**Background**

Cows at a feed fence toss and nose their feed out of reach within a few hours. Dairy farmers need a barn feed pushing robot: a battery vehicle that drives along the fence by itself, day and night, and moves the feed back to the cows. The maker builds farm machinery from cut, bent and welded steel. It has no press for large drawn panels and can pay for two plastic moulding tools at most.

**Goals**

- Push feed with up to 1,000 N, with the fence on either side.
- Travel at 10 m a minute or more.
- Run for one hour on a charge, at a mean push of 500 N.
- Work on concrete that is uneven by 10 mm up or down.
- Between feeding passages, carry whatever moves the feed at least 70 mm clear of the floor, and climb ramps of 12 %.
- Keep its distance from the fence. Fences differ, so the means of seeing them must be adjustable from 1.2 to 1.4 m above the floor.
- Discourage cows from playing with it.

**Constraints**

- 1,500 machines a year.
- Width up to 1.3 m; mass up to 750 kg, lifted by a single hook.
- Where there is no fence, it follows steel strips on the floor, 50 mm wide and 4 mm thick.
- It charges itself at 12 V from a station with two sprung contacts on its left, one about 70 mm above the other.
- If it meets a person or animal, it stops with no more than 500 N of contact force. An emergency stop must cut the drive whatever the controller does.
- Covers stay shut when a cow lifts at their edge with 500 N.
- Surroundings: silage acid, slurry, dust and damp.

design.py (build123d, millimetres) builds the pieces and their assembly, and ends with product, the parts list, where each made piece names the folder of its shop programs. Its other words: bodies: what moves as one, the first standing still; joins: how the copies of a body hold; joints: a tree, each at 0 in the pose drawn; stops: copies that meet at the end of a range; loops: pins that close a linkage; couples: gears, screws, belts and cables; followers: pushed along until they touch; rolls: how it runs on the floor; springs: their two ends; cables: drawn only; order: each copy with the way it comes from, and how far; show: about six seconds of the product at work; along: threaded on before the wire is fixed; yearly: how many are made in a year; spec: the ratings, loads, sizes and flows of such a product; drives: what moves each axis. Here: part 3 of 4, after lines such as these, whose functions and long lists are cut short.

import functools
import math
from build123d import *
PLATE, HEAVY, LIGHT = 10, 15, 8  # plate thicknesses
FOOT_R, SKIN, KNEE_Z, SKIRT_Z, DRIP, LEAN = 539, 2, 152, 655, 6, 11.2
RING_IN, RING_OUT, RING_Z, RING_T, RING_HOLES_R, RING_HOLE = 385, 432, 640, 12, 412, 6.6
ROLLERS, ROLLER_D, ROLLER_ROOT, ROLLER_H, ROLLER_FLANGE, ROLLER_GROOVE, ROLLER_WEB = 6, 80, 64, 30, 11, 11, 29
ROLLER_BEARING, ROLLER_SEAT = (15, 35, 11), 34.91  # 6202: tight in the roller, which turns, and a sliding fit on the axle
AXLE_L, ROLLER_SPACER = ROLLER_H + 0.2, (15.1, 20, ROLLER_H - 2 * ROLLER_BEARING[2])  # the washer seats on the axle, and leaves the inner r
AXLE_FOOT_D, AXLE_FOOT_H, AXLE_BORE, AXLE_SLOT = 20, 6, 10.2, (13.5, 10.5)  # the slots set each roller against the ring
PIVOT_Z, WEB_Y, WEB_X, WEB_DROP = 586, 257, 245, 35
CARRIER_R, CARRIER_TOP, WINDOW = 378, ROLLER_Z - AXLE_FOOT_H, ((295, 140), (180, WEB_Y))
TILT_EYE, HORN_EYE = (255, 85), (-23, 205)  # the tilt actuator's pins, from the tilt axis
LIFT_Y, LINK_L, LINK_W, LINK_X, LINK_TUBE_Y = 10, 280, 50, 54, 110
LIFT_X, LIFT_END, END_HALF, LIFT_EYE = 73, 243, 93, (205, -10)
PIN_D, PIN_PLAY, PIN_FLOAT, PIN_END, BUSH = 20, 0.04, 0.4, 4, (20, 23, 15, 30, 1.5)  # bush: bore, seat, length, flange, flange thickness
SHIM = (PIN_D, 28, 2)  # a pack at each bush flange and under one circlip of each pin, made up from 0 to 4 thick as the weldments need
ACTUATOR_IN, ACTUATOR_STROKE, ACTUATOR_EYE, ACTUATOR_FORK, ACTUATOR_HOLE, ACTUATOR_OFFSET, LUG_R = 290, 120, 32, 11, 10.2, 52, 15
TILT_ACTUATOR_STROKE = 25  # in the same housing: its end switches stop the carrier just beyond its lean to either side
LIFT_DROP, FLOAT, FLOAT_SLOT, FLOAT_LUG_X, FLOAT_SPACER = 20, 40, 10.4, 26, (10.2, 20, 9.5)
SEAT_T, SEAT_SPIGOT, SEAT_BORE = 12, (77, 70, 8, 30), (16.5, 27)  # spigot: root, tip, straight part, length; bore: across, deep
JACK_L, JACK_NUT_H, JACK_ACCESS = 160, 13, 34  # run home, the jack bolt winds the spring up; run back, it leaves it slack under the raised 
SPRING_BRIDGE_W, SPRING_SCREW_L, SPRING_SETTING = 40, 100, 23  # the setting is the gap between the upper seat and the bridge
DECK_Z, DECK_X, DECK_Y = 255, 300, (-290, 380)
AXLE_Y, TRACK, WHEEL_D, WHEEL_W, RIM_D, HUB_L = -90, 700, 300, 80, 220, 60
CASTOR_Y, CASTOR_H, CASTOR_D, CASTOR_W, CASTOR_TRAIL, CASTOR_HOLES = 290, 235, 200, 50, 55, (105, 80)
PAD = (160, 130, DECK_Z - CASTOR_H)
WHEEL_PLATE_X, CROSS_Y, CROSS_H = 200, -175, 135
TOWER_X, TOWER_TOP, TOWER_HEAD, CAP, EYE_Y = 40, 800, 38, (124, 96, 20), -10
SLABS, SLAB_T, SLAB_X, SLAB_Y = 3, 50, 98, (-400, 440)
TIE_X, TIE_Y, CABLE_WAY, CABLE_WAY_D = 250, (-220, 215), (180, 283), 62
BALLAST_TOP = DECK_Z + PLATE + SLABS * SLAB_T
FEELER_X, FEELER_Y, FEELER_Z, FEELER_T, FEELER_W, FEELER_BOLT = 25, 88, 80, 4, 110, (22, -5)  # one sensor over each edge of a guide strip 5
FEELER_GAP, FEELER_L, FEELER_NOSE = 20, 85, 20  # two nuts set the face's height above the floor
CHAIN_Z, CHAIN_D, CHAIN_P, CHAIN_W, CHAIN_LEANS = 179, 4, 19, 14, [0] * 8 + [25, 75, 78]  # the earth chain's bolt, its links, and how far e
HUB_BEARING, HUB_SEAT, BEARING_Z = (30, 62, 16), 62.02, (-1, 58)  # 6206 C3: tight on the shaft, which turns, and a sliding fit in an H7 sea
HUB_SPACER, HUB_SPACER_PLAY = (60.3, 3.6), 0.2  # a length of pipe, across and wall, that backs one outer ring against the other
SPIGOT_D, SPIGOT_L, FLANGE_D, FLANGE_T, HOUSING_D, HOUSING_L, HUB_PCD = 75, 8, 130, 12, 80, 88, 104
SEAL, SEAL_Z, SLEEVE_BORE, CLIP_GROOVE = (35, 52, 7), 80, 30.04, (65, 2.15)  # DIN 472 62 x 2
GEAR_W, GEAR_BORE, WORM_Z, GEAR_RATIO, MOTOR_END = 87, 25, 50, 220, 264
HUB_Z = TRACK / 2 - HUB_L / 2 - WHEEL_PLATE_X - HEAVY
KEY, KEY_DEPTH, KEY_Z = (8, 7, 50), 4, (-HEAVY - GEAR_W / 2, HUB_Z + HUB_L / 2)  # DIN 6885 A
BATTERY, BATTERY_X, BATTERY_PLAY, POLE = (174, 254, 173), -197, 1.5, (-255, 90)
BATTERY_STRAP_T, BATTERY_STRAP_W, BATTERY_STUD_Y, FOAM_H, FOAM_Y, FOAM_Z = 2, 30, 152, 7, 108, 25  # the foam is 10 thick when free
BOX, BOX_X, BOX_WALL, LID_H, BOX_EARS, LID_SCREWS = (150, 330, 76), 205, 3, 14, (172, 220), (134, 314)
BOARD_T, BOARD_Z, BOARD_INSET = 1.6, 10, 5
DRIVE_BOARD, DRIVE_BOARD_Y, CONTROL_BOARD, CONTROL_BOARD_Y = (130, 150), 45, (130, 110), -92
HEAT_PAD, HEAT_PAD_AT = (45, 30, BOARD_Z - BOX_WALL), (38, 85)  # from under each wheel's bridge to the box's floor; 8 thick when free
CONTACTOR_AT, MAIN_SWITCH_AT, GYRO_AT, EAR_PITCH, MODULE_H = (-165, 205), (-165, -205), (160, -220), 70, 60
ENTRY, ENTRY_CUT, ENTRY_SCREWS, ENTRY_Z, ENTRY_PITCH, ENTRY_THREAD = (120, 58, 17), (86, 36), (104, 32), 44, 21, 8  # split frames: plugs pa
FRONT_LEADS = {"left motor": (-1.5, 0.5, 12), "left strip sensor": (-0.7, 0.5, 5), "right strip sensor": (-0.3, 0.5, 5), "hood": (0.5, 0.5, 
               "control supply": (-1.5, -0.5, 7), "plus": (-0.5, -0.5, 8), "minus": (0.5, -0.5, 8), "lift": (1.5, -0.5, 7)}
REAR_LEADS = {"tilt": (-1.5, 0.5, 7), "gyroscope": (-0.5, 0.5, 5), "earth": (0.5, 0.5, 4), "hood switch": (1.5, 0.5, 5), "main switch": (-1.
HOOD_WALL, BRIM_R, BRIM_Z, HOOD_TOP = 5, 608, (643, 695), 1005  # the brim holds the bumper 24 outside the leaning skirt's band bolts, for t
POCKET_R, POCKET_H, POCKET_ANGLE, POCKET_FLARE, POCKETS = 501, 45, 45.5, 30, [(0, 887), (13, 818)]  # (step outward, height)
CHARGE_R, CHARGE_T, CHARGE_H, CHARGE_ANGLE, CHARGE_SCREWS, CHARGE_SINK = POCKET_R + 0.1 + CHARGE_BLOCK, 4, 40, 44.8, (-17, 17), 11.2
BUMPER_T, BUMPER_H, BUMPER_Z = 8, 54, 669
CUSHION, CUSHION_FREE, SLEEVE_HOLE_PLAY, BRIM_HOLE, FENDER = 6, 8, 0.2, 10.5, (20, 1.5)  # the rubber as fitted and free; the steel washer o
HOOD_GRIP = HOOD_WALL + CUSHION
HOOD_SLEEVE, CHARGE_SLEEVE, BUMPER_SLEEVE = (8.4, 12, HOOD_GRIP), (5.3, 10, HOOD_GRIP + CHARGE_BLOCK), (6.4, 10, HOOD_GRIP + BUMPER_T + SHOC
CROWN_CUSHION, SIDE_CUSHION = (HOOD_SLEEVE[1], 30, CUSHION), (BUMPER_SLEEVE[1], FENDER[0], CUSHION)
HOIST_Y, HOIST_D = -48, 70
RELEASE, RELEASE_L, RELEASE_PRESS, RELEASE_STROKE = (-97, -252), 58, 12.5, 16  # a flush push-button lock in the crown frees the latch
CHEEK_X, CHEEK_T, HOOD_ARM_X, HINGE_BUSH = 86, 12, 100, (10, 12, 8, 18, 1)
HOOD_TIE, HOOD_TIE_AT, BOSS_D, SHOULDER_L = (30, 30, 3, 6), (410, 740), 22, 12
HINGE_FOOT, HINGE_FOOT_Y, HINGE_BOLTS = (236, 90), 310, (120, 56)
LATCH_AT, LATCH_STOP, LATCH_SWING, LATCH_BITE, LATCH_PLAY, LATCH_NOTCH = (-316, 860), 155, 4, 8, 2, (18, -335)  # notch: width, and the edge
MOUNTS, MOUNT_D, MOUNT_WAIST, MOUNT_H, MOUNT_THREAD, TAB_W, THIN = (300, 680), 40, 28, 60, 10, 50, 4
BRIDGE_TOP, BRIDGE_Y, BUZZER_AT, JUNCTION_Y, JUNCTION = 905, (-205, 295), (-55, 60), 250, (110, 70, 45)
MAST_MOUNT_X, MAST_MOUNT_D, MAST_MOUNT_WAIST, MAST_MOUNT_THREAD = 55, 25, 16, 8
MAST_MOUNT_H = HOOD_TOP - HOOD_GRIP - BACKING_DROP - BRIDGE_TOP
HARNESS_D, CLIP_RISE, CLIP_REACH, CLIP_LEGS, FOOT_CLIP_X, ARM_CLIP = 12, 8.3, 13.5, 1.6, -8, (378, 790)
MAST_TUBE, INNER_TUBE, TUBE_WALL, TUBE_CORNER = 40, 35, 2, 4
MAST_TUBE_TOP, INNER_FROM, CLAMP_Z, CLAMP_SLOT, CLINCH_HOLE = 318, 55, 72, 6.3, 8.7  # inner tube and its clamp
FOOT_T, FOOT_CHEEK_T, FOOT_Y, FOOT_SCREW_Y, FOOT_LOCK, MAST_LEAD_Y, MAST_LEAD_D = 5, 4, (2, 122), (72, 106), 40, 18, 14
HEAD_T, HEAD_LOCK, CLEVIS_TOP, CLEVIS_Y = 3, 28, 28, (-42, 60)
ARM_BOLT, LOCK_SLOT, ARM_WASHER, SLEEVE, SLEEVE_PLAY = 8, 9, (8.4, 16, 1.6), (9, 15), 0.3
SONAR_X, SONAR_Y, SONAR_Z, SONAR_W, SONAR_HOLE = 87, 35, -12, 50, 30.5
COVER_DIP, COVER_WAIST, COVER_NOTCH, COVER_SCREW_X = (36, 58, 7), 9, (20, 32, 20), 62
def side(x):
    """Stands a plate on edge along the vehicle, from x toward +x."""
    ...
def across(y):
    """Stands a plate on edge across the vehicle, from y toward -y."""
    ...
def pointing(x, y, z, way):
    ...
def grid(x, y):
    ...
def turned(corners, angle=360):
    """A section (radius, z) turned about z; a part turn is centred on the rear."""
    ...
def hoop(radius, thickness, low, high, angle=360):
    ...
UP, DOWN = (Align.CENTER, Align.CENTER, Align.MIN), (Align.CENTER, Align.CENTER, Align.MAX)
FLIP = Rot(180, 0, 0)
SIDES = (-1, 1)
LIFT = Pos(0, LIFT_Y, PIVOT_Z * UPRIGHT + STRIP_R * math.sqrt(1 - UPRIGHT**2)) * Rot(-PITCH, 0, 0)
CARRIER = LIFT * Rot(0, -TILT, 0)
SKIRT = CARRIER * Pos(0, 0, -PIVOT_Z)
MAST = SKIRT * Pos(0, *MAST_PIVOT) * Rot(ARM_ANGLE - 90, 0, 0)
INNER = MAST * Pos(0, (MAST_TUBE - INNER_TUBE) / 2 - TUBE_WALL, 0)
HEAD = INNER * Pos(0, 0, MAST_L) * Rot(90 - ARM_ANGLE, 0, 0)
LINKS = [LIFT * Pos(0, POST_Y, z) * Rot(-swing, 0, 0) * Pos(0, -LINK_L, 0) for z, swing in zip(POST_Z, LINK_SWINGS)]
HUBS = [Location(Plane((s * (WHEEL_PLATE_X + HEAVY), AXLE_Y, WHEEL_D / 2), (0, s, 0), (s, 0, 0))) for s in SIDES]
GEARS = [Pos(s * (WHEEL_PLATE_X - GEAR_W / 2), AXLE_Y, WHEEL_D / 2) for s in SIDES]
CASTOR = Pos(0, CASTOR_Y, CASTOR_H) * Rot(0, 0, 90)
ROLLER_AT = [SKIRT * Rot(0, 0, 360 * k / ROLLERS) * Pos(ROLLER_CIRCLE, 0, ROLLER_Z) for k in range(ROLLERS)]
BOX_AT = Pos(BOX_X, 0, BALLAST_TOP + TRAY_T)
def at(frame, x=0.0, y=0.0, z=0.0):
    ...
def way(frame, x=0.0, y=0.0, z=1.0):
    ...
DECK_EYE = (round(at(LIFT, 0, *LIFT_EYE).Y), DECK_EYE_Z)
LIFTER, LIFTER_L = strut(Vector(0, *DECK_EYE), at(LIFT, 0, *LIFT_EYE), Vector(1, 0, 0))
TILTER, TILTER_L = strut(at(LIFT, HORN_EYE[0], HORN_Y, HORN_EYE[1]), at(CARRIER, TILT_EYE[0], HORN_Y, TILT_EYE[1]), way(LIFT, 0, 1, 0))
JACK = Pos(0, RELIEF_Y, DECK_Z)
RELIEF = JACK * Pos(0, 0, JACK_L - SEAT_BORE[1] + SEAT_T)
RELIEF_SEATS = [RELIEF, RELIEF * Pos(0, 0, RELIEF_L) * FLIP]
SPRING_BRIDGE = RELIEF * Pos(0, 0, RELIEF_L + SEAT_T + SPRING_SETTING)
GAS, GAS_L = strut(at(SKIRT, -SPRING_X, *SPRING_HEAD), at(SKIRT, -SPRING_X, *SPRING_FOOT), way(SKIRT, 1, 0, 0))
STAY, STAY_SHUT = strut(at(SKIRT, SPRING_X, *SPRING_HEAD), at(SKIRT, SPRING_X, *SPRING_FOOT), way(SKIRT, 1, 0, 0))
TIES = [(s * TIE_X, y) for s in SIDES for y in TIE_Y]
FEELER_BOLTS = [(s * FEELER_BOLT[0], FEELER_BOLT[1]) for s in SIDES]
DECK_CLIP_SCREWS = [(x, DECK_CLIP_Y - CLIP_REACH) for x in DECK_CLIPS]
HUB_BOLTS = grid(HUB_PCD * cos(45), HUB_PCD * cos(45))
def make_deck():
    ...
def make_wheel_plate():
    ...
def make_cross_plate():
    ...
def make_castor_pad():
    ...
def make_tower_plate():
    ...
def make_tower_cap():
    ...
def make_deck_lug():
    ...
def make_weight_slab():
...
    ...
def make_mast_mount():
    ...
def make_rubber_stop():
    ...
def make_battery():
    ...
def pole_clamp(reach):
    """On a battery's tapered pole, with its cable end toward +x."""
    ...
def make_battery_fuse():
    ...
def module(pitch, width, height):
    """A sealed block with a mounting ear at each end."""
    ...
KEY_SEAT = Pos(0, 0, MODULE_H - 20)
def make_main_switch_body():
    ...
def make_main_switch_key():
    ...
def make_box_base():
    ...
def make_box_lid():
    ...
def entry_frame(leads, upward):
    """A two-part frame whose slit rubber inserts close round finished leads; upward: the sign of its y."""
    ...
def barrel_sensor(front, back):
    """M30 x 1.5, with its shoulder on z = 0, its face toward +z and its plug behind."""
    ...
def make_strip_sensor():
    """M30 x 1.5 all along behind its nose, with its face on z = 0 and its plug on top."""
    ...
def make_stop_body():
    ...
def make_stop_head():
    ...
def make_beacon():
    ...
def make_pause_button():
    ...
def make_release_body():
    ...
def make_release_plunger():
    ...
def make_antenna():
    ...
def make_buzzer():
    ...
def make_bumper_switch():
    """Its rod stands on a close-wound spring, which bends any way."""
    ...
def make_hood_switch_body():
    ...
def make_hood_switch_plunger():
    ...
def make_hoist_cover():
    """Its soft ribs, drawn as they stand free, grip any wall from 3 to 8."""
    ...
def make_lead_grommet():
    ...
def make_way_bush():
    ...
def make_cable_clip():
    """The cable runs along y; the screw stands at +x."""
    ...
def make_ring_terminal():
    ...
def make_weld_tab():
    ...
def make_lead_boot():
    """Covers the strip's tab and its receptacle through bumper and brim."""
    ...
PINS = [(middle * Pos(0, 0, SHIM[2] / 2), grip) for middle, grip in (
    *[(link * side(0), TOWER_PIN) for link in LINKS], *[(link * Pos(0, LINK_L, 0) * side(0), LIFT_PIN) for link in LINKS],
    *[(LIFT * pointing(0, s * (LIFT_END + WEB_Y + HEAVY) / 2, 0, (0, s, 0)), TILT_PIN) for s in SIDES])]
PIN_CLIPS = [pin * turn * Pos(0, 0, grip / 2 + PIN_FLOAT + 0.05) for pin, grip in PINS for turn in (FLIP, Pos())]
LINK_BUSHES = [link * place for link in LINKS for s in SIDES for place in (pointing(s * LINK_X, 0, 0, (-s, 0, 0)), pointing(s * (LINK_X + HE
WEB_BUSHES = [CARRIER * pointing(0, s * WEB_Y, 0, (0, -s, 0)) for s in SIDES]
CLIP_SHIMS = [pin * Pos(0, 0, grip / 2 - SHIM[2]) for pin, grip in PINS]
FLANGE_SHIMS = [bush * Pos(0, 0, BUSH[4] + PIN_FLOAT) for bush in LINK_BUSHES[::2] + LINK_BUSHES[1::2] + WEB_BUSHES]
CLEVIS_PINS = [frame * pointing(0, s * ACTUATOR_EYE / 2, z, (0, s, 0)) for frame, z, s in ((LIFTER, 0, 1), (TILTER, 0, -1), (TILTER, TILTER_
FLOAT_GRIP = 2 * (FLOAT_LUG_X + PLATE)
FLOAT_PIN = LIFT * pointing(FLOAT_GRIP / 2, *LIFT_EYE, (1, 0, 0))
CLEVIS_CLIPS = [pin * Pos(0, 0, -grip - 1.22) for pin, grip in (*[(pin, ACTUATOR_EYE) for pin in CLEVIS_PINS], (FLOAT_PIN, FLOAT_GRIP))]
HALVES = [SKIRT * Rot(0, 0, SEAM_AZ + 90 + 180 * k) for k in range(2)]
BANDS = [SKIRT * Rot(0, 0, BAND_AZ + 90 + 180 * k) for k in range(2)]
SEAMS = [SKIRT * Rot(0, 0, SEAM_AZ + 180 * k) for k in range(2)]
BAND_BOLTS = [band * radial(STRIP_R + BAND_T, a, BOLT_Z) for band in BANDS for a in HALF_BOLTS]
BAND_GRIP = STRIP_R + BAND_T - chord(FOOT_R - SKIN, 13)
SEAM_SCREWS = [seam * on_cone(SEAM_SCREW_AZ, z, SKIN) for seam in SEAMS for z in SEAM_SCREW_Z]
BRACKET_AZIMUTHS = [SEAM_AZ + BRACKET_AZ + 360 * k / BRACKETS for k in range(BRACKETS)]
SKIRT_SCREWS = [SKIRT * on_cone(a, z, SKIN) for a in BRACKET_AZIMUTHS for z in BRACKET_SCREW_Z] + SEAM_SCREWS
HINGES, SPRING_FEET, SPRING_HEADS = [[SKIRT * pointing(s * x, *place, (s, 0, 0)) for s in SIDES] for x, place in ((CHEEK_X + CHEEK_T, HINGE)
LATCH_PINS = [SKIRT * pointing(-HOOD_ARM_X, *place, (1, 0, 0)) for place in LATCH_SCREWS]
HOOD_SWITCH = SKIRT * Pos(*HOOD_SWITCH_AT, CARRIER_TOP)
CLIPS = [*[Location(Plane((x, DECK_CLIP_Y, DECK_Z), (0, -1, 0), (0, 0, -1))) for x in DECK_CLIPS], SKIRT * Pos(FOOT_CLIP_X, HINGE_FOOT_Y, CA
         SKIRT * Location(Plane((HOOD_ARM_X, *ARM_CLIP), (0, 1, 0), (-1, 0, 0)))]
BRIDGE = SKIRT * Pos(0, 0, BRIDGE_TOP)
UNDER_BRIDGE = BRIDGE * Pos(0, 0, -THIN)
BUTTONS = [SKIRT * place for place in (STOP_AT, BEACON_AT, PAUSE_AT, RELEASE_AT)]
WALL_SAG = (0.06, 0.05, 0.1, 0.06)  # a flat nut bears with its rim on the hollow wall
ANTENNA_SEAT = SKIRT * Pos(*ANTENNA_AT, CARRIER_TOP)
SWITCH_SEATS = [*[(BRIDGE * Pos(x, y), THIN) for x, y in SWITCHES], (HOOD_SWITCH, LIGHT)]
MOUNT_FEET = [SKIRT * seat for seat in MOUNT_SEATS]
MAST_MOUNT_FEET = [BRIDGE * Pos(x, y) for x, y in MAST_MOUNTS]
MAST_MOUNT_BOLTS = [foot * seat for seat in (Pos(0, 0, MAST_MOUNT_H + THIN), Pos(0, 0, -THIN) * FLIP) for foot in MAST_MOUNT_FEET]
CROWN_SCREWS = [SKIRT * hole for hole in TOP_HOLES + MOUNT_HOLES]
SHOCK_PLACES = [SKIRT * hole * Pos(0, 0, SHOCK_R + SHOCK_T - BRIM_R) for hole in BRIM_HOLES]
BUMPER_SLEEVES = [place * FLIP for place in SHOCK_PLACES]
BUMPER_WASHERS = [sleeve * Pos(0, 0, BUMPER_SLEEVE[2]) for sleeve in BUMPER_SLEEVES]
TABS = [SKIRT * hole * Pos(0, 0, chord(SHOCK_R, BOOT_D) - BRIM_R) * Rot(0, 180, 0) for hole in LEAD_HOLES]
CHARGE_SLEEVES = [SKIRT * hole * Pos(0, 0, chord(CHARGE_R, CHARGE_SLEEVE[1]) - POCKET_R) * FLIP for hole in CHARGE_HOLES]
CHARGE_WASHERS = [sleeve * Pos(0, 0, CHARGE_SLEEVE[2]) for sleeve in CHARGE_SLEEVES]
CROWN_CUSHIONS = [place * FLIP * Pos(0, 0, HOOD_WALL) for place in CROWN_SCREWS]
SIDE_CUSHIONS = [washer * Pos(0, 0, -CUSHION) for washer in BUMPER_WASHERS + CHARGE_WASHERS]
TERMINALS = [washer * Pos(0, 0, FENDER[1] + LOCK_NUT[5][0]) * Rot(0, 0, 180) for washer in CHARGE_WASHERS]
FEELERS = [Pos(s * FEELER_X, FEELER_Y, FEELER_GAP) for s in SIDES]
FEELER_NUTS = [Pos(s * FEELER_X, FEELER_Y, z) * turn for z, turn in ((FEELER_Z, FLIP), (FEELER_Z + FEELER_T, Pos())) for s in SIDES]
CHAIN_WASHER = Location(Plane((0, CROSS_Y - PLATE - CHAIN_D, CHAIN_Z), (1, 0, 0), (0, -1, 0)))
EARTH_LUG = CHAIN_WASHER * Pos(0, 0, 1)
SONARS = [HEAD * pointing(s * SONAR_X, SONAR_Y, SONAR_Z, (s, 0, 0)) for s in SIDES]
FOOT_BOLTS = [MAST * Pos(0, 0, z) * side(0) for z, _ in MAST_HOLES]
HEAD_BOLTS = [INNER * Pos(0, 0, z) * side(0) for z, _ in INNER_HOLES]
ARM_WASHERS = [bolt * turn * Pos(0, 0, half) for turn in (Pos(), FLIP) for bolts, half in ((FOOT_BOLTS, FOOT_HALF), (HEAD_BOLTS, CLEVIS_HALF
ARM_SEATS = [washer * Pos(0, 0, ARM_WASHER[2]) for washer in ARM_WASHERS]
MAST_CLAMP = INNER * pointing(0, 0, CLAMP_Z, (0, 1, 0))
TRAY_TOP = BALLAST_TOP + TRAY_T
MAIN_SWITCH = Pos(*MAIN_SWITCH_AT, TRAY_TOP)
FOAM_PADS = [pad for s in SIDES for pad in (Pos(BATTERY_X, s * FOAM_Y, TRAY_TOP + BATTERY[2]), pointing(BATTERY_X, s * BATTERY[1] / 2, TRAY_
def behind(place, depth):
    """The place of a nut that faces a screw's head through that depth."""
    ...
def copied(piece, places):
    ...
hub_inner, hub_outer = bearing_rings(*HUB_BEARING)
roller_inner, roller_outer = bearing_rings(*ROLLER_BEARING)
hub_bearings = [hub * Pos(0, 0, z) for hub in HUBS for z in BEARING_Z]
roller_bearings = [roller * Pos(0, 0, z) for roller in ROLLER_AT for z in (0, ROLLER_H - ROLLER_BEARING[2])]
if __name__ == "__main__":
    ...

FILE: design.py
    wheels = [Pos(0, AXLE_Y, WHEEL_D / 2) * side(s * TRACK / 2) for s in SIDES]
    motors = [gear * WORM for gear in GEARS]
    slabs = [[Pos(0, 0, DECK_Z + PLATE + (k + 0.5) * SLAB_T) * Rot(0, turn, 0) * Pos(0, 0, -SLAB_T / 2) for k in range(SLABS)] for turn in (180, 0)]
    assembly = Compound(children=[
        Pos(0, 0, DECK_Z) * make_deck(),  # Deck-1
        *copied(make_wheel_plate(), [side(-WHEEL_PLATE_X - HEAVY), side(WHEEL_PLATE_X)]),  # Wheel plate
        Pos(0, 0, DECK_Z) * across(CROSS_Y) * make_cross_plate(),  # Cross plate-1
        Pos(0, CASTOR_Y, CASTOR_H) * make_castor_pad(),  # Castor pad-1
        *copied(make_tower_plate(), [side(-TOWER_X - PLATE), side(TOWER_X)]),  # Tower plate
        Pos(0, EYE_Y, TOWER_TOP) * make_tower_cap(),  # Tower cap-1
        side(-PLATE / 2) * Pos(*DECK_EYE) * make_deck_lug(),  # Deck lug-1
        Pos(0, EYE_Y, TOWER_TOP + CAP[2]) * make_eye_bolt(),  # Hoisting eye-1
        *copied(make_weight_slab(), [slab for stack in slabs for slab in stack[:-1]]),  # Weight slab
        *copied(make_top_slab(), [stack[-1] for stack in slabs]),  # Top slab
        *copied(hex_bolt(16, 200), [Pos(x, y, TRAY_TOP + 3) for x, y in TIES]),  # Tie bolt
        *copied(ring(17, 30, 3), [Pos(x, y, TRAY_TOP) for x, y in TIES]),  # Tie washer
        *copied(lock_nut(16), [Pos(x, y, DECK_Z) * FLIP for x, y in TIES]),  # Tie nut
        *copied(make_way_bush(), [Pos(*CABLE_WAY, DECK_Z) * FLIP, Pos(*CABLE_WAY, BALLAST_TOP)]),  # Way bush
        *copied(make_cable_clip(), CLIPS),  # Cable clip
        *copied(button_screw(5, 8), [clip * Pos(CLIP_REACH, 0, CLIP_LEGS) for clip in CLIPS]),  # Clip screw
        CASTOR * make_castor_plate(),  # Castor plate-1
        CASTOR * make_castor_fork(),  # Castor fork-1
        CASTOR * CASTOR_AXLE * make_castor_wheel(),  # Castor wheel-1
        *copied(hex_bolt(10, 20), [Pos(x, CASTOR_Y + y, CASTOR_H - 4) * FLIP for x, y in grid(*CASTOR_HOLES)]),  # Castor bolt
        *copied(make_bearing_housing(), HUBS),  # Bearing housing
        *copied(make_wheel_shaft(), HUBS),  # Wheel shaft
        *copied(hub_inner, hub_bearings),  # Hub bearing inner ring
        *copied(hub_outer, hub_bearings),  # Hub bearing outer ring
        *copied(make_bearing_spacer(), [hub * Pos(0, 0, BEARING_Z[0] + HUB_BEARING[2] + HUB_SPACER_PLAY / 2) for hub in HUBS]),  # Bearing spacer
        *copied(make_internal_circlip_ring(), [hub * Pos(0, 0, BEARING_Z[0] - 2) for hub in HUBS]),  # Bore circlip
        *copied(make_shaft_seal(), [hub * Pos(0, 0, SEAL_Z) for hub in HUBS]),  # Shaft seal
        *copied(make_seal_sleeve(), [hub * Pos(0, 0, BEARING_END) for hub in HUBS]),  # Seal sleeve
        *copied(make_key(), [hub * Location(Plane((0, d / 2 - KEY_DEPTH, z), (0, 0, 1), (0, 1, 0))) for hub in HUBS for z, d in zip(KEY_Z, (GEAR_BORE, HUB_BEARING[0]))]),  # Key
        *copied(cap_screw(10, 40), [hub * Pos(x, y, FLANGE_T) for hub in HUBS for x, y in HUB_BOLTS]),  # Hub screw

        *copied(make_wheel_centre(), wheels),  # Wheel centre
        *copied(make_tyre(), wheels),  # Tyre
        *copied(make_wheel_end_plate(), [hub * Pos(0, 0, HUB_Z + HUB_L) for hub in HUBS]),  # Wheel end plate
        *copied(ring(13, 19.5, 2), [hub * Pos(0, 0, HUB_Z + HUB_L + LIGHT) for hub in HUBS]),  # Wheel lock washer
        *copied(hex_bolt(12, 30), [hub * Pos(0, 0, HUB_Z + HUB_L + LIGHT + 2) for hub in HUBS]),  # Wheel bolt
        *copied(make_gearbox_case(), GEARS),  # Gearbox case
        *copied(make_gearbox_output(), [gear * side(0) for gear in GEARS]),  # Gearbox output
        *copied(make_motor_stator(), motors),  # Motor stator
        *copied(make_motor_rotor(), motors),  # Motor rotor
        *copied(make_motor_brake(), motors),  # Motor brake
        *copied(make_motor_encoder(), motors),  # Motor encoder
        Rot(0, 0, 90) * make_strip_sensor_bracket(),  # Strip sensor bracket-1
        *copied(hex_bolt(8, 12), [Pos(x, y, DECK_Z - FEELER_T) * FLIP for x, y in FEELER_BOLTS]),  # Bracket bolt
        *copied(make_strip_sensor(), FEELERS),  # Strip sensor
        *copied(thin_nut(30, 36, 5), FEELER_NUTS + [behind(place, HEAD_T) for place in SONARS]),  # Sensor nut
        Pos(0, CROSS_Y - PLATE - CHAIN_D / 2, CHAIN_Z + 2.7) * make_earth_chain(),  # Earth chain-1
        CHAIN_WASHER * ring(5.3, 15, 1),  # Chain washer-1
        EARTH_LUG * Pos(0, 0, 1) * hex_bolt(5, 16),  # Chain bolt-1
        *copied(make_link_arm(), [link * Pos(0, LINK_L / 2, 0) * side(x) for link in LINKS for x in (-LINK_X - HEAVY, LINK_X)]),  # Link arm
        *copied(make_link_tube(), [link * Pos(0, LINK_TUBE_Y, 0) * side(0) for link in LINKS]),  # Link tube
        *copied(flanged_bush(*BUSH), LINK_BUSHES + WEB_BUSHES),  # Pivot bush
        *copied(make_tower_pin(), [pin for pin, _ in PINS[:2]]),  # Tower pin
        *copied(make_lift_pin(), [pin for pin, _ in PINS[2:4]]),  # Lift pin
        *copied(make_tilt_pin(), [pin for pin, _ in PINS[4:6]]),  # Tilt pin
        *copied(ring(*SHIM), CLIP_SHIMS + FLANGE_SHIMS),  # Shim pack
        JACK * Pos(0, 0, PLATE) * thin_nut(16, HEXAGON[16][0], JACK_NUT_H),  # Jack nut-1
        JACK * FLIP * hex_bolt(16, JACK_L),  # Spring jack-1
        *copied(make_spring_seat(), RELIEF_SEATS),  # Spring seat
        RELIEF * make_relief_spring(),  # Relief spring-1
        SPRING_BRIDGE * make_spring_bridge(),  # Spring bridge-1
        SPRING_BRIDGE * Pos(0, 0, SPRING_SCREW_L - SPRING_SETTING - SEAT_BORE[1]) * hex_bolt(16, SPRING_SCREW_L),  # Spring screw-1
        SPRING_BRIDGE * Pos(0, 0, HEAVY) * thin_nut(16, HEXAGON[16][0], 8),  # Spring nut-1
        *copied(make_external_circlip_ring(), PIN_CLIPS),  # Pin circlip
        *copied(make_lift_plate(), [LIFT * side(x) for x in (-LIFT_X - PLATE, LIFT_X)]),  # Lift plate
        LIFT * across(LIFT_END + PLATE) * make_lift_front_plate(),  # Lift front plate-1
        LIFT * across(-LIFT_END) * make_lift_rear_plate(),  # Lift rear plate-1
        *copied(make_lift_lug(), [LIFT * side(x) * Pos(*LIFT_EYE) for x in (-FLOAT_LUG_X - PLATE, FLOAT_LUG_X)]),  # Lift lug
        LIFTER * make_actuator_housing(),  # Actuator housing-1
        LIFTER * make_actuator_motor(),  # Actuator motor-1
        LIFTER * Pos(0, 0, LIFTER_L - ACTUATOR_IN) * make_actuator_rod(),  # Actuator rod-1
        TILTER * make_actuator_housing(),  # Tilt actuator housing-1
        TILTER * make_actuator_motor(),  # Tilt actuator motor-1
        TILTER * Pos(0, 0, TILTER_L - ACTUATOR_IN) * make_actuator_rod(),  # Tilt actuator rod-1
        *copied(clevis_pin(ACTUATOR_EYE), CLEVIS_PINS),  # Clevis pin
        FLOAT_PIN * clevis_pin(FLOAT_GRIP),  # Float pin-1
        *copied(ring(*FLOAT_SPACER), [LIFT * pointing(s * (ACTUATOR_EYE / 2 + 0.2), *LIFT_EYE, (s, 0, 0)) for s in SIDES]),  # Float spacer
        *copied(make_clevis_clip(), CLEVIS_CLIPS),  # Clevis clip
        SKIRT * Pos(0, 0, CARRIER_TOP - LIGHT) * make_carrier_plate(),  # Carrier plate-1
        *copied(make_carrier_web(), [CARRIER * across(y) for y in (-WEB_Y, WEB_Y + HEAVY)]),  # Carrier web
        CARRIER * across(-LIFT_END) * Pos(*TILT_EYE) * make_tilt_lug(),  # Tilt lug-1
        *copied(make_roller(), ROLLER_AT),  # Roller
        *copied(make_roller_axle(), ROLLER_AT),  # Roller axle
        *copied(roller_inner, roller_bearings),  # Roller bearing inner ring
        *copied(roller_outer, roller_bearings),  # Roller bearing outer ring
        *copied(ring(*ROLLER_SPACER), [roller * Pos(0, 0, ROLLER_BEARING[2]) for roller in ROLLER_AT]),  # Roller spacer
        *copied(ring(10.5, 20, 2), [roller * Pos(0, 0, AXLE_L) for roller in ROLLER_AT] + [behind(roller, AXLE_FOOT_H + LIGHT) for roller in ROLLER_AT]),  # Roller washer
        *copied(hex_bolt(10, 65), [roller * Pos(0, 0, AXLE_L + 2) for roller in ROLLER_AT]),  # Roller bolt
        *copied(lock_nut(10), [behind(roller, AXLE_FOOT_H + LIGHT + 2) for roller in ROLLER_AT]),  # Roller nut
        SKIRT * Pos(0, 0, RING_Z) * make_skirt_ring(),  # Skirt ring-1
        *copied(make_ring_bracket(), [SKIRT * Rot(0, 0, a - 90) * across(HEAVY / 2) for a in BRACKET_AZIMUTHS]),  # Ring bracket
        *copied(make_cone_half(), HALVES),  # Cone half
        *copied(make_seam_strap(), SEAMS),  # Seam strap
        *copied(make_weld_nut(), [behind(screw, 2 * SKIN + 0.03) for screw in SEAM_SCREWS]),  # Seam nut
        *copied(make_skirt_foot(), HALVES),  # Skirt foot
        *copied(make_floor_strip(), BANDS),  # Floor strip
        *copied(make_clamp_band(), BANDS),  # Clamp band
        *copied(carriage_bolt(8, 25), BAND_BOLTS),  # Band bolt
        *copied(lock_nut(8), [behind(bolt, BAND_GRIP) * Rot(0, 0, 90) for bolt in BAND_BOLTS]),  # Band nut
        *copied(button_screw(6, 10), SKIRT_SCREWS),  # Skirt screw
        Pos(BATTERY_X, 0, BALLAST_TOP) * make_battery_tray(),  # Battery tray-1
        Pos(0, 0, BALLAST_TOP) * make_box_tray(),  # Box tray-1
        *copied(hoop(0, 3, 0, 16), [Pos(x, y, BALLAST_TOP) for x, y in BATTERY_STUDS + BOX_STUDS]),  # Tray stud
        *copied(lock_nut(6), [Pos(x, y, TRAY_TOP + (BATTERY_STRAP_T if k < 2 else 3)) for k, (x, y) in enumerate(BATTERY_STUDS + BOX_STUDS)]),  # Tray nut
        Pos(BATTERY_X, 0, TRAY_TOP) * make_battery(),  # Battery-1
        Pos(BATTERY_X, 0, TRAY_TOP) * Rot(0, 0, 90) * make_battery_strap(),  # Battery strap-1
        *copied(Box(BATTERY_STRAP_W, BATTERY_STRAP_W, FOAM_H, align=UP), FOAM_PADS),  # Foam pad
        Pos(*POLE, TRAY_TOP + BATTERY[2] + 3) * Rot(0, 0, 90) * make_battery_fuse(),  # Battery fuse-1
        Pos(POLE[0], -POLE[1], TRAY_TOP + BATTERY[2] + 3) * Rot(0, 0, -90) * pole_clamp(25),  # Pole clamp-1
        Pos(*CONTACTOR_AT, TRAY_TOP) * module(EAR_PITCH, 44, MODULE_H),  # Contactor-1
        MAIN_SWITCH * make_main_switch_body(),  # Main switch body-1
        MAIN_SWITCH * KEY_SEAT * make_main_switch_key(),  # Main switch key-1
        Pos(*GYRO_AT, TRAY_TOP) * module(EAR_PITCH, 36, 24),  # Gyroscope-1
        BOX_AT * make_box_base(),  # Box base-1
        BOX_AT * Pos(0, 0, BOX[2]) * make_box_lid(),  # Box lid-1
        *copied(cap_screw(4, 25), [BOX_AT * Pos(x, y, BOX[2] + LID_H) for x, y in grid(*LID_SCREWS)]),  # Lid screw
        BOX_AT * ENTRIES[0] * entry_frame(FRONT_LEADS, -1),  # Front entry frame-1
        BOX_AT * ENTRIES[1] * entry_frame(REAR_LEADS, 1),  # Rear entry frame-1
        *copied(cap_screw(4, 25), [BOX_AT * hole * Pos(0, 0, ENTRY[2]) for hole in ENTRY_HOLES]),  # Entry screw
        *copied(Box(*HEAT_PAD, align=UP), [BOX_AT * Pos(s * HEAT_PAD_AT[0], HEAT_PAD_AT[1], BOX_WALL) for s in SIDES]),  # Heat pad
        BOX_AT * Pos(0, DRIVE_BOARD_Y, BOARD_Z) * make_drive_board(),  # Drive board-1
        BOX_AT * Pos(0, CONTROL_BOARD_Y, BOARD_Z) * make_control_board(),  # Control board-1
        *copied(pan_screw(3, 6), [BOX_AT * Pos(x, y, BOARD_Z + BOARD_T) for x, y in BOARD_SCREWS]),  # Board screw
        SKIRT * Pos(0, HINGE_FOOT_Y, CARRIER_TOP) * make_hinge_foot(),  # Hinge foot-1
        *copied(make_hinge_cheek(), [SKIRT * side(x) for x in (-CHEEK_X - CHEEK_T, CHEEK_X)]),  # Hinge cheek
        *copied(make_cheek_boss(), [place * FLIP for place in SPRING_FEET]),  # Cheek boss
        *copied(hex_bolt(8, 20), [SKIRT * Pos(x, y, CARRIER_TOP + LIGHT) for x, y in HINGE_HOLES]),  # Hinge foot bolt
        *copied(make_rubber_stop(), [SKIRT * Pos(x, y, CARRIER_TOP) for x, y in RESTS]),  # Rubber stop
        HOOD_SWITCH * make_hood_switch_body(),  # Hood switch body-1
        HOOD_SWITCH * make_hood_switch_plunger(),  # Hood switch plunger-1
        ANTENNA_SEAT * make_antenna(),  # Antenna-1
        *copied(make_hood_arm(), [SKIRT * side(x) for x in (-HOOD_ARM_X - LIGHT, HOOD_ARM_X)]),  # Hood arm
        *copied(make_arm_boss(), [place * FLIP for place in SPRING_HEADS]),  # Arm boss
        SKIRT * Pos(0, *HOOD_TIE_AT) * side(0) * make_hood_tie(),  # Hood tie-1
        UNDER_BRIDGE * make_hood_bridge(),  # Hood bridge-1
        *copied(flanged_bush(*HINGE_BUSH), [behind(hinge, CHEEK_X + CHEEK_T - HOOD_ARM_X) for hinge in HINGES]),  # Hinge bush
        *copied(shoulder_screw(SHOULDER_L), HINGES + SPRING_FEET + SPRING_HEADS + LATCH_PINS),  # Pivot screw
        SKIRT * side(LATCH_X - PLATE / 2) * Pos(*LATCH_AT) * make_hood_latch(),  # Hood latch-1
        GAS * make_gas_spring_tube(),  # Gas spring tube-1
        GAS * Pos(0, 0, GAS_L) * FLIP * make_gas_spring_rod(),  # Gas spring rod-1
        STAY * Location(Plane((0, -PLATE / 2, 0), (0, 0, 1), (0, 1, 0))) * make_hood_stay(),  # Hood stay-1
        *copied(make_mount_tab(), [foot * Pos(0, 0, -LIGHT) * Rot(0, 0, 0 if x > 0 else 180) for foot, (x, _) in zip(MOUNT_FEET, grid(*MOUNTS))]),  # Mount tab
        *copied(make_rubber_mount(), MOUNT_FEET),  # Rubber mount
        *copied(hex_bolt(8, 16), [behind(foot, LIGHT) for foot in MOUNT_FEET]),  # Mount bolt
        *copied(make_bumper_switch(), [seat for seat, _ in SWITCH_SEATS[:2]]),  # Bumper switch
        *copied(thin_nut(12, 17, 4), [place for seat, depth in SWITCH_SEATS for place in (seat, behind(seat, depth))] + [behind(ANTENNA_SEAT, LIGHT)]),  # Switch nut
        UNDER_BRIDGE * Pos(*BUZZER_AT) * FLIP * make_buzzer(),  # Buzzer-1
        UNDER_BRIDGE * Pos(0, JUNCTION_Y) * FLIP * module(*JUNCTION),  # Pulse generator-1
        *copied(button_screw(6, 16), [BRIDGE * Pos(x, y) for x, y in JUNCTION_SCREWS]),  # Generator screw
        *copied(lock_nut(6), [behind(BRIDGE * Pos(x, y), THIN + 3) for x, y in JUNCTION_SCREWS]),  # Generator nut
        SKIRT * Pos(0, 0, HOOD_TOP - HOOD_GRIP) * Rot(0, 0, 90) * make_hood_backing(),  # Hood backing-1
        *copied(make_mast_mount(), MAST_MOUNT_FEET),  # Mast mount
        *copied(hex_bolt(6, 10), MAST_MOUNT_BOLTS),  # Mast mount bolt
        SKIRT * make_hood(),  # Hood-1
        *copied(ring(*HOOD_SLEEVE), [place * FLIP for place in CROWN_SCREWS]),  # Hood sleeve
        *copied(ring(*CROWN_CUSHION), CROWN_CUSHIONS),  # Crown cushion
        *copied(ring(8.4, 24, 2), CROWN_SCREWS[2:]),  # Hood washer
        *copied(button_screw(8, 20), [place * Pos(0, 0, 2) for place in CROWN_SCREWS[4:]]),  # Hood screw
        SKIRT * Pos(0, HOIST_Y, HOOD_TOP) * make_hoist_cover(),  # Hoist cover-1
        BUTTONS[0] * make_stop_body(),  # Stop button body-1
        BUTTONS[0] * make_stop_head(),  # Stop button head-1
        BUTTONS[1] * make_beacon(),  # Beacon-1
        BUTTONS[2] * make_pause_button(),  # Pause button-1
        BUTTONS[3] * make_release_body(),  # Release body-1
        BUTTONS[3] * make_release_plunger(),  # Release plunger-1
        *copied(thin_nut(22, 25, 5), [behind(button, HOOD_WALL + sag) * Rot(0, 0, 90) for button, sag in zip(BUTTONS, WALL_SAG)] + [BRIDGE * Pos(*BUZZER_AT)]),  # Panel nut
        *copied(make_bumper_half(), [SKIRT * Pos(0, 0, BUMPER_Z) * Rot(0, 0, s * 90) for s in SIDES]),  # Bumper half
        *copied(make_shock_strip(), [SKIRT * Pos(0, 0, BUMPER_Z) * Rot(0, 0, s * 90) for s in SIDES]),  # Shock strip
        *copied(ring(6.4, *FENDER), SHOCK_PLACES),  # Shock washer
        *copied(button_screw(6, 35), [place * Pos(0, 0, FENDER[1]) for place in SHOCK_PLACES]),  # Bumper screw
        *copied(ring(*BUMPER_SLEEVE), BUMPER_SLEEVES),  # Bumper sleeve
        *copied(ring(*SIDE_CUSHION), SIDE_CUSHIONS),  # Side cushion
        *copied(ring(6.4, *FENDER), BUMPER_WASHERS),  # Bumper washer
        *copied(lock_nut(6), [washer * Pos(0, 0, FENDER[1]) for washer in BUMPER_WASHERS]),  # Bumper nut
        *copied(make_weld_tab(), TABS),  # Weld tab
        *copied(make_lead_boot(), TABS),  # Lead boot
        *copied(make_charging_block(), [SKIRT * pocket for pocket in POCKET_AT]),  # Charging block
        *copied(make_charging_strip(), [SKIRT * pocket for pocket in POCKET_AT]),  # Charging strip
        *copied(countersunk_screw(5, 80), [SKIRT * hole * Pos(0, 0, CHARGE_R + CHARGE_T - POCKET_R) for hole in CHARGE_HOLES]),  # Charging screw
        *copied(ring(*CHARGE_SLEEVE), CHARGE_SLEEVES),  # Charging sleeve
        *copied(ring(5.3, *FENDER), CHARGE_WASHERS),  # Charging washer
        *copied(thin_nut(5, HEXAGON[5][0], LOCK_NUT[5][0]), [washer * Pos(0, 0, FENDER[1]) for washer in CHARGE_WASHERS]),  # Terminal nut
        *copied(make_ring_terminal(), [*TERMINALS[::2], EARTH_LUG]),  # Ring terminal
        *copied(lock_nut(5), [place * Pos(0, 0, 1 - k % 2) for k, place in enumerate(TERMINALS)]),  # Charging nut
        SKIRT * Pos(0, 0, HOOD_TOP) * make_mast_foot(),  # Mast foot-1
        *copied(make_mast_cheek(), [SKIRT * Pos(0, 0, HOOD_TOP) * side(x) for x in (-FOOT_HALF, FOOT_HALF - FOOT_CHEEK_T)]),  # Mast cheek
        SKIRT * Pos(0, MAST_LEAD_Y, HOOD_TOP) * make_lead_grommet(),  # Lead grommet-1
        *copied(button_screw(8, 35), [place * Pos(0, 0, rise) for place, rise in zip(CROWN_SCREWS, (FOOT_T, FOOT_T, 2, 2))]),  # Foot screw
        *copied(lock_nut(8), [behind(place, HOOD_GRIP + THIN) for place in CROWN_SCREWS[:4]]),  # Foot nut
        MAST * make_mast_tube(),  # Mast tube-1
        *copied(make_mast_sleeve(), FOOT_BOLTS),  # Mast sleeve
        *copied(make_head_sleeve(), HEAD_BOLTS),  # Head sleeve
        *copied(ring(*ARM_WASHER), ARM_WASHERS),  # Arm washer
        *copied(hex_bolt(ARM_BOLT, 65), ARM_SEATS[:2]),  # Mast bolt
        *copied(hex_bolt(ARM_BOLT, 55), ARM_SEATS[2:4]),  # Head bolt
        *copied(lock_nut(ARM_BOLT), ARM_SEATS[4:]),  # Arm nut
        INNER * make_inner_tube(),  # Inner tube-1
        behind(MAST_CLAMP, TUBE_WALL - INNER_TUBE / 2) * turned([(3, -0.9), (CLINCH_HOLE / 2, -0.9), (CLINCH_HOLE / 2, 0), (5.5, 0), (5.5, 4), (3, 4)]),  # Clinch nut-1
        MAST_CLAMP * Pos(0, 0, INNER_TUBE / 2 + TUBE_WALL) * hex_bolt(6, 10),  # Mast clamp bolt-1
        *copied(make_head_cheek(), [HEAD * side(x) for x in (-CLEVIS_HALF, CLEVIS_HALF - HEAD_T)]),  # Head cheek
        HEAD * Pos(0, SONAR_Y) * make_sonar_bracket(),  # Sonar bracket-1
        *copied(barrel_sensor(52, 10), SONARS),  # Ultrasonic sensor
        HEAD * make_head_cover(),  # Head cover-1
        *copied(pan_screw(4.2, 13), [HEAD * Pos(s * COVER_SCREW_X, SONAR_Y, CLEVIS_TOP) * FLIP for s in SIDES]),  # Cover screw
    ])


def made(material, finish, *names, **more):
    return {name: {"folder": name.lower().replace(" ", "_"), "material": material, "finish": finish, **more} for name in names}


def thread(d, pitch, start, end, male=False):
    return {"male": male, "d": d, "pitch": pitch, "from": tuple(start), "to": tuple(end)}

def axial(d, pitch, start, end, male=False):
    return thread(d, pitch, (0, 0, start), (0, 0, end), male)


def bought(name, material, finish, grams, *threads, **more):
    return {"bought": name, "material": material, "finish": finish, "grams": grams, **({"threads": list(threads)} if threads else {}), **more}


def tapped(d, pitch, thickness, places):
    return [thread(d, pitch, (x, y, 0), (x, y, thickness)) for x, y in places]


def each(name, first, last=None):
    """The copies first to last of a piece; with one number, that many from the first."""
    return [f"{name}-{k}" for k in (range(first, last + 1) if last else range(1, first + 1))]


STEEL, STAINLESS, FRAME_PAINT, RED = "mild steel S235", "stainless steel 304", "#2b2d30 paint", "#d92b2e"
GEARMOTOR = "helical-worm gearbox reducer 220:1 with permanent-magnet motor 12 V 200 W 2600 rpm, brake 2 N m and encoder"
ACTUATOR = f"electric linear actuator 12 V, 3000 N, 8 mm/s, stroke {ACTUATOR_STROKE}, with end switches and Hall feedback, IP66"
TILT_ACTUATOR = f"electric linear actuator 12 V, 3000 N, 8 mm/s, stroke {TILT_ACTUATOR_STROKE}, built-in length {ACTUATOR_IN}, with end switches and Hall feedback, IP66"
GAS_SPRING = "gas strut 8/18 with 10 mm eyes, 200 stroke, 485 long, 500 N"
CASTOR_NAME = "swivel castor, top plate 140 x 110, 200 x 50 polyurethane, 400 kg"
WHEEL_NAME = "drive wheel 300 x 80, solid rubber on steel, bore 30 with keyway"
BOX_NAME = "sealed enclosure 330 x 150 x 90, IP67, aluminium base and polycarbonate lid with gasket"
STOP_NAME = "sealed emergency stop 22 mm with tall red cap and yellow collar, latching, 2 NC, IP67"
# Screws in tapped holes without a lock washer go in with medium threadlocker.
MAIN_SWITCH_NAME = "two-pole battery main switch 12 V 200 A with removable key, quarter turn, IP67"
RELEASE_NAME = f"flush push-button lock M22 x 1.5 with key, spring return, stroke {RELEASE_STROKE}, plunger {RELEASE_L} long, stainless, IP65"
HOOD_SWITCH_NAME = "sealed plunger switch M12 x 1, two contacts 3 A that are closed while it is pressed, opening 4 mm from here, IP67"
ENTRY_NAME = "split cable entry frame 120 x 58 x 17 for a cut-out 86 x 36, with gasket and slit inserts for {} leads, IP66"
PLATED = {
    "ISO4017 M16x200": ["Tie bolt"], "ISO7089 M16": ["Tie washer"], "ISO7040 M16": ["Tie nut"], "ISO4017 M12x30": ["Wheel bolt"],
    f"ISO4017 M16x{JACK_L}": ["Spring jack"], f"ISO4017 M16x{SPRING_SCREW_L}": ["Spring screw"], "ISO4035 M16": ["Spring nut"],
    "ISO4017 M10x20": ["Castor bolt"], "ISO4017 M10x65": ["Roller bolt"], "ISO4762 M10x40": ["Hub screw"], "ISO7089 M10": ["Roller washer"], "ISO7040 M10": ["Roller nut"],
    "ISO4017 M8x20": ["Hinge foot bolt"], "ISO4017 M8x16": ["Mount bolt"], "ISO4017 M8x12": ["Bracket bolt"], "ISO7380 M6x16": ["Generator screw"], "ISO7040 M6": ["Tray nut", "Generator nut"],
    "STUD M6x16": ["Tray stud"], "ISO7380 M5x8": ["Clip screw"], "ISO7045 M3x6": ["Board screw"], "DIN6799 8": ["Clevis clip"],
}
RUSTPROOF = {
    "ISO4017 M8x65": ["Mast bolt"], "ISO4017 M8x55": ["Head bolt"], "ISO7089 M8": ["Arm washer"], "ISO7380 M8x20": ["Hood screw"], "ISO7380 M8x35": ["Foot screw"],
    "ISO7040 M8": ["Band nut", "Foot nut", "Arm nut"], "ISO4017 M6x10": ["Mast clamp bolt", "Mast mount bolt"], "ISO7380 M6x10": ["Skirt screw"], "ISO7380 M6x35": ["Bumper screw"],
    "ISO7040 M6": ["Bumper nut"], "CLINCH M6": ["Clinch nut"], "ISO4032 M5": ["Terminal nut"], "ISO7040 M5": ["Charging nut"],
    "ISO4762 M4x25": ["Lid screw", "Entry screw"], "ISO4017 M5x16": ["Chain bolt"], "TAPPING 4.2x13": ["Cover screw"],
}
pieces = {
    **made(STEEL, FRAME_PAINT, "Wheel plate", "Tower plate", "Deck lug", "Weight slab", "Top slab", "Link arm", "Link tube", "Lift plate", "Lift front plate", "Lift rear plate",
           "Lift lug", "Carrier web", "Tilt lug", "Hood tie", "Hood bridge", "Mount tab", "Hood backing"),
    **made(STEEL, FRAME_PAINT, "Cross plate", threads=tapped(5, 0.8, PLATE, [(0, CHAIN_Z - DECK_Z)])),
    **made(STEEL, FRAME_PAINT, "Deck", threads=tapped(8, 1.25, PLATE, FEELER_BOLTS) + tapped(5, 0.8, PLATE, DECK_CLIP_SCREWS)),
    **made(STEEL, FRAME_PAINT, "Castor pad", threads=tapped(10, 1.5, PAD[2], grid(*CASTOR_HOLES))),
    **made(STEEL, FRAME_PAINT, "Spring bridge", threads=tapped(16, 2, HEAVY, [(0, 0)])),
    **made(STEEL, FRAME_PAINT, "Tower cap", "Carrier plate", "Hinge foot", "Hinge cheek", "Cheek boss", "Hood arm", "Arm boss"),
    **made(STEEL, "zinc steel", "Strip sensor bracket", "Skirt ring", "Ring bracket", "Battery tray", "Battery strap", "Box tray", "Hood stay", "Hood latch", "Wheel end plate"),
    **made("spring steel", "black paint", "Relief spring"),
    **made("ductile iron", FRAME_PAINT, "Bearing housing"),
    **made("steel C45", "steel", "Wheel shaft"),
    **made(STEEL, "steel", "Bearing spacer"),
    **made("stainless steel 420", "stainless steel", "Seal sleeve"),
    **made("stainless steel 303", "stainless steel", "Tower pin", "Lift pin", "Tilt pin"),
    **made("alloy steel 42CrMo4", "zinc steel", "Roller axle"),
    **made("acetal (POM)", "white plastic", "Roller", "Spring seat"),
    **made(STEEL, "#c9cfd0 paint", "Cone half", "Seam strap", "Skirt foot"),
    **made("rubber NBR", "#b08a1c rubber", "Floor strip"),
    **made(STEEL, "#c8201e paint", "Clamp band"),
    **made("PP", "black plastic", "Bumper half"),
    **made("HDPE", RED + " plastic", "Hood"),
    **made("HDPE", "black plastic", "Charging block"),
    **made("ASA", RED + " plastic", "Head cover"),
    **made(STAINLESS, "stainless steel", "Shock strip", "Charging strip", "Mast foot", "Mast cheek", "Mast tube", "Mast sleeve", "Inner tube", "Head sleeve", "Head cheek", "Sonar bracket"),
    **made("FR4", "green", "Drive board", "Control board"),
    **{name: {"bought": size, "finish": finish} for sizes, finish in ((PLATED, "zinc steel"), (RUSTPROOF, "stainless steel")) for size, names in sizes.items() for name in names},
    **{f"Roller bearing {part} ring": {"bought": "BEARING 6202"} for part in ("inner", "outer")},
    **{name: bought(f"large washer ISO7093 {size}, stainless A2", "stainless steel", "stainless steel", grams)
       for name, size, grams in (("Hood washer", "M8, 24 x 2", 6.3), ("Chain washer", "M5, 15 x 1", 1.2))},
    **{name: bought("fender washer {} x {} x {}, stainless A2".format(bore, *FENDER), "stainless steel", finish, 3.4)
       for name, bore, finish in (("Shock washer", 6.4, "blackened steel"), ("Bumper washer", 6.4, "stainless steel"), ("Charging washer", 5.3, "stainless steel"))},
    **{name: bought("spacer sleeve {} x {} x {}, stainless A2".format(*size), "stainless steel", "stainless steel", grams)
       for name, size, grams in (("Hood sleeve", HOOD_SLEEVE, 5), ("Bumper sleeve", BUMPER_SLEEVE, 7.7), ("Charging sleeve", CHARGE_SLEEVE, 24.5))},
    **{name: bought(f"rubber washer {size[0]} x {size[1]} x {CUSHION_FREE}, EPDM 45 Shore A", "rubber EPDM", "black rubber", grams)
       for name, size, grams in (("Crown cushion", CROWN_CUSHION, 5.5), ("Side cushion", SIDE_CUSHION, 2.2))},
    "Roller spacer": bought("bearing spacer {} x {} x {}, steel".format(*ROLLER_SPACER), "steel", "steel", 8.5),
    "Jack nut": bought("hexagon weld nut DIN 929 M16", "mild steel", FRAME_PAINT, 29, axial(16, 2, 0, JACK_NUT_H)),
    "Heat pad": bought("soft thermal gap pad 45 x 30 x 8, 3 W/mK, insulating, tacky on both faces", "silicone", "grey rubber", 30),
    "Antenna": bought("rod antenna 2.4 GHz, 14 x 200, stud M12 x 1, IP67, with 1.5 m of coax and a U.FL plug", "ASA", "black plastic", 70, axial(12, 1, -18, 0, True)),
    "Release body": bought(RELEASE_NAME, "stainless steel", "stainless steel", 45, axial(22, 1.5, -16, 0, True)),
    "Release plunger": bought(RELEASE_NAME, "stainless steel", "stainless steel", 60),
    "Shim pack": bought("shim ring 20 x 28 x 2, steel, DIN 988", "steel strip, cold rolled", "steel", 4.7),
    "Earth chain": bought("link chain DIN5685-A 4 x 19, 11 links, stainless A4", "stainless steel", "stainless steel", 62),
    "Wheel lock washer": bought("wedge-lock washer pair M12, 13 x 19.5 x 2", "hardened steel", "zinc steel", 2.5),
    "Hoisting eye": bought("eye bolt DIN580 M20, 1200 kg, steel C15E, zinc-plated", "forged steel C15E", "zinc steel", 419, axial(20, 2.5, -30, 0, True)),
    "Castor plate": bought(CASTOR_NAME, "zinc steel", "zinc steel", 900),
    "Castor fork": bought(CASTOR_NAME, "zinc steel", "zinc steel", 1300),
    "Castor wheel": bought(CASTOR_NAME, "polyurethane", "grey", 1500),
    "Hub bearing inner ring": bought("ball bearing 6206-2RS C3, 30 x 62 x 16", "bearing steel", "steel", 70),
    "Hub bearing outer ring": bought("ball bearing 6206-2RS C3, 30 x 62 x 16", "bearing steel", "steel", 130),
    "Bore circlip": bought("bore circlip DIN 472 62 x 2, groove 65 x 2.15", "spring steel", "blackened spring steel", 12),
    "Pin circlip": bought("shaft circlip DIN 471 20 x 1.2, groove 19 x 1.3", "spring steel", "blackened spring steel", 1.3),
    "Shaft seal": bought("rotary shaft seal 35 x 52 x 7, type AS, nbr", "rubber", "black rubber", 18),
    "Key": bought("parallel key DIN6885 A 8 x 7 x 50, steel C45", "steel C45", "steel", 21),
    "Wheel centre": bought(WHEEL_NAME, "steel", FRAME_PAINT, 4700),
    "Tyre": bought(WHEEL_NAME, "rubber", "black rubber", 2900),
    "Gearbox case": bought(GEARMOTOR, "aluminium", "aluminium", 2900, *[thread(10, 1.5, (s * GEAR_W / 2, y, z), (s * (GEAR_W / 2 - 16), y, z)) for s in SIDES for y, z in HUB_BOLTS]),
    "Gearbox output": bought(GEARMOTOR, "steel", "steel", 1200),
    "Motor stator": bought(GEARMOTOR, "steel", "black paint", 2400),
    "Motor rotor": bought(GEARMOTOR, "steel", "steel", 1600),
    "Motor brake": bought(GEARMOTOR, "steel", "zinc steel", 700),
    "Motor encoder": bought(GEARMOTOR, "PA6-GF30", "black plastic", 50),
    "Strip sensor": bought("inductive sensor M30 x 1.5, 12 V, analogue, range 40 mm, IP68, one of a pair with offset frequencies for mounting side by side", "brass", "nickel", 200,
                           axial(30, 1.5, FEELER_NOSE, FEELER_L, True)),
    "Ultrasonic sensor": bought("ultrasonic sensor M30 x 1.5, 12 V, range 3 m, IP67", "PBT", "black plastic", 110, axial(30, 1.5, -10, 0, True)),
    "Sensor nut": bought("sensor nut M30 x 1.5", "brass", "nickel", 17, axial(30, 1.5, 0, 5)),
    "Pivot bush": bought("flanged plain bush 20 x 23 x 16.5, flange 30, plastic", "filled pa6 with solid lubricant", "dark grey plastic", 3),
    "Hinge bush": bought("flanged plain bush 10 x 12 x 9, flange 18, plastic", "filled pa6 with solid lubricant", "dark grey plastic", 0.7),
    "Actuator housing": bought(ACTUATOR, "aluminium and zinc", "aluminium", 1100),
    "Actuator motor": bought(ACTUATOR, "steel", "black paint", 750),
    "Actuator rod": bought(ACTUATOR, "stainless steel", "chrome", 700),
    "Tilt actuator housing": bought(TILT_ACTUATOR, "aluminium and zinc", "aluminium", 1100),
    "Tilt actuator motor": bought(TILT_ACTUATOR, "steel", "black paint", 750),
    "Tilt actuator rod": bought(TILT_ACTUATOR, "stainless steel", "chrome", 700),
    "Clevis pin": bought("clevis pin 10 x 36 with clip groove, zinc-plated", "zinc steel", "zinc steel", 26),
    "Float pin": bought("clevis pin 10 x 76 with clip groove, hardened, zinc-plated", "hardened steel", "zinc steel", 51),
    "Float spacer": bought("spacer 10.2 x 20 x 9.5, nylon", "pa6", "white plastic", 2.5),
    "Seam nut": bought("square weld nut DIN 928 M6", "mild steel", "#c9cfd0 paint", 2.8, axial(6, 1, 0, 5)),
    "Band bolt": bought("carriage bolt M8 x 25, DIN 603, stainless A2", "stainless steel", "stainless steel", 15, axial(8, 1.25, -25, -6, True)),
    "Charging screw": bought("countersunk socket screw M5 x 80, threaded over at least 25, stainless A2", "stainless steel", "stainless steel", 12, axial(5, 0.8, -80, -55, True)),
    "Battery": bought("sealed lead-acid battery 12 V 55 Ah, 254 x 174 x 194", "lead and PP", "dark grey plastic", 19900),
    "Battery fuse": bought("battery terminal clamp with fuse 80 A and fuse 20 A, 58 V, under a sealed cover, IP67", "brass", "red plastic", 140),
    "Pole clamp": bought("battery terminal clamp for the minus pole, with cover", "brass", "black plastic", 70),
    "Foam pad": bought("self-adhesive EPDM foam pad 30 x 30 x 10", "foam", "black rubber", 1.2),
    "Way bush": bought("ribbed push-in cable bush for a 62 mm hole, bore 56", "LDPE", "black plastic", 6),
    "Cable clip": bought("rubber-lined steel cable clamp for 12 mm cable, one M5 screw", "zinc steel", "zinc steel", 6),
    "Ring terminal": bought("insulated crimp lug with a 5.3 mm eye, for 4 to 6 mm2", "copper, tinned", "tin", 1.6),
    "Weld tab": bought("angled weld tab 4.8 x 0.8 for an insulated push-on receptacle", "stainless steel 304", "stainless steel", 0.4),
    "Contactor": bought("sealed contactor 100 A, coil 12 V 4 W, with two spare junction studs", "PA6-GF30", "black plastic", 300),
    "Main switch body": bought(MAIN_SWITCH_NAME, "PA6-GF30", "black plastic", 190),
    "Main switch key": bought(MAIN_SWITCH_NAME, "PA6-GF30", "red plastic", 14),
    "Gyroscope": bought("sealed gyroscope module 12 V, serial output, IP67", "aluminium", "black anodised", 90),
    "Pulse generator": bought("potted shock pulse generator 12 V 2 W, with the hood's junction terminals", "PA6 and resin", "black plastic", 380),
    "Box base": bought(BOX_NAME, "aluminium", "light grey paint", 1100,
                       *[thread(3, 0.5, (x, y, BOARD_Z), (x, y, BOARD_Z - 7)) for x, y in BOARD_SCREWS],
                       *[thread(4, 0.7, (x, y, BOX[2]), (x, y, BOX[2] - 14)) for x, y in grid(*LID_SCREWS)],
                       *[thread(4, 0.7, at(hole), at(hole, z=-ENTRY_THREAD - 2)) for hole in ENTRY_HOLES]),
    "Box lid": bought("lid of the " + BOX_NAME, "PC", "light grey plastic", 230),
    **{f"{end} entry frame": bought(ENTRY_NAME.format(len(leads)), "pa6", "black plastic", 120) for end, leads in (("Front", FRONT_LEADS), ("Rear", REAR_LEADS))},
    "Rubber stop": bought("rubber buffer 30 x 20, stud M8 x 10", "rubber", "black rubber", 30, axial(8, 1.25, -10, 0, True)),
    "Rubber mount": bought("waisted rubber mount 40 x 60 M8, two tapped holes, NR 45 Shore A, 30 N/mm along and 3.5 N/mm across", "rubber", "black rubber", 95,
                           axial(8, 1.25, 0, MOUNT_THREAD), axial(8, 1.25, MOUNT_H, MOUNT_H - MOUNT_THREAD)),
    "Mast mount": bought(f"waisted rubber mount {MAST_MOUNT_D} x {MAST_MOUNT_H} M6, two tapped holes, NR 45 Shore A, 13 N/mm along and 1.1 N/mm across", "rubber", "black rubber", 35,
                         axial(6, 1, 0, MAST_MOUNT_THREAD), axial(6, 1, MAST_MOUNT_H, MAST_MOUNT_H - MAST_MOUNT_THREAD)),
    "Pivot screw": bought(f"shoulder screw 10 x {SHOULDER_L}, M8, ISO 7379, 12.9", "alloy steel 12.9", "blackened steel", 21, axial(8, 1.25, -13, -2.8, True)),
    "Gas spring tube": bought(GAS_SPRING, "mild steel S235", "black paint", 170),
    "Gas spring rod": bought(GAS_SPRING, "steel C35", "chrome", 110),
    "Bumper switch": bought("sealed spring-rod limit switch M12 x 1, 2 NC, 3 A, opens at 8 degrees any way, bends to 60 degrees, IP67", "brass", "nickel", 50, axial(12, 1, -28, 10, True)),
    "Hood switch body": bought(HOOD_SWITCH_NAME, "brass", "nickel", 35, axial(12, 1, -28, 10, True)),
    "Hood switch plunger": bought(HOOD_SWITCH_NAME, "stainless steel", "stainless steel", 5),
    "Switch nut": bought("panel nut M12 x 1", "brass", "nickel", 4, axial(12, 1, 0, 4)),
    "Buzzer": bought("panel buzzer 22 mm, 12 V 20 mA, 85 dB", "ABS", "black plastic", 20, axial(22, 1.5, -16, 0, True)),
    "Stop button body": bought(STOP_NAME, "pa6", "#e8a01c plastic", 42, axial(22, 1.5, -16, 0, True)),
    "Stop button head": bought(STOP_NAME, "pa6", "#e0321e plastic", 16),
    "Beacon": bought("amber beacon 22 mm, LED 12 V 2 W", "PC", "#f5a81c plastic", 30, axial(22, 1.5, -16, 0, True)),
    "Pause button": bought("push button 22 mm, flat stainless face, momentary, 2 NO 3 A, ring lit 12 V, IP67", "stainless steel", "stainless steel", 30, axial(22, 1.5, -16, 0, True)),
    "Panel nut": bought("panel nut M22 x 1.5", "pa6", "grey plastic", 2, axial(22, 1.5, 0, 5)),
    "Hoist cover": bought("ribbed push-in cap for a 70 mm hole, head 82, walls 3 to 8", "rubber EPDM", "black rubber", 22),
    "Lead grommet": bought("open cable grommet, 9 mm bore, for a 14 mm hole in 5 mm plate", "rubber", "black rubber", 1),
    "Lead boot": bought("high-voltage terminal boot 14 x 22, silicone, 10 kV", "silicone", "black rubber", 2.5),
}

# What moves as one

X, Y, Z = Vector(1, 0, 0), Vector(0, 1, 0), Vector(0, 0, 1)
HANDS = {1: "left", 2: "right"}
LEVELS = {1: "upper link", 2: "lower link"}
ACTUATORS = {"lift": "Actuator", "tilt": "Tilt actuator"}
SKIRT_X, SKIRT_UP = way(SKIRT, 1, 0, 0), way(SKIRT)


def nth(k, *names):
    return [f"{name}-{k}" for name in names]


def pair(name, k):
    return each(name, 2 * k - 1, 2 * k)


def every(count, *names):
    return [copy for name in names for copy in each(name, count)]


def actuator(axis, *parts):
    return [f"{ACTUATORS[axis]} {part}-1" for part in parts]


PIN_COPIES = every(2, "Tower pin", "Lift pin", "Tilt pin")
bodies = {
    "frame": ["Deck-1"],
    **{f"{hand} wheel": nth(k, "Wheel shaft", "Seal sleeve", "Wheel centre", "Tyre", "Wheel end plate", "Wheel lock washer", "Wheel bolt", "Gearbox output") + pair("Hub bearing inner ring", k) + pair("Key", k)
       for k, hand in HANDS.items()},
    **{f"{hand} rotor": nth(k, "Motor rotor") for k, hand in HANDS.items()},
    "castor fork": ["Castor fork-1"],
    "castor wheel": ["Castor wheel-1"],
    **{level: pair("Link arm", k) + nth(k, "Link tube") + each("Pivot bush", 4 * k - 3, 4 * k) for k, level in LEVELS.items()},
    "lift frame": every(2, "Lift plate", "Lift lug", "Lift pin", "Tilt pin") + nth(1, "Lift front plate", "Lift rear plate") + each("Pin circlip", 5, 12) + each("Shim pack", 3, 6) + each("Shim pack", 11, 16)
    + nth(1, "Spring bridge", "Spring screw", "Spring nut") + nth(2, "Spring seat", "Clevis pin", "Clevis clip"),
    "float pin": ["Float pin-1", "Clevis clip-4"] + each("Float spacer", 2),
    **{f"{axis} actuator": actuator(axis, "housing", "motor") for axis in ACTUATORS},
    **{f"{axis} rod": actuator(axis, "rod") for axis in ACTUATORS},
    "carrier": nth(1, "Carrier plate", "Tilt lug", "Hinge foot", "Hood switch body", "Antenna") + each("Switch nut", 5, 7) + every(2, "Carrier web", "Hinge cheek", "Cheek boss", "Rubber stop") + each("Pivot bush", 9, 10) + nth(3, "Cable clip", "Clip screw")
    + every(ROLLERS, "Roller axle", "Roller spacer", "Roller bolt", "Roller nut") + every(2 * ROLLERS, "Roller washer", "Roller bearing inner ring") + every(4, "Hinge foot bolt", "Pivot screw") + nth(3, "Clevis pin", "Clevis clip"),
    **{f"roller {k}": nth(k, "Roller") + pair("Roller bearing outer ring", k) for k in range(1, ROLLERS + 1)},
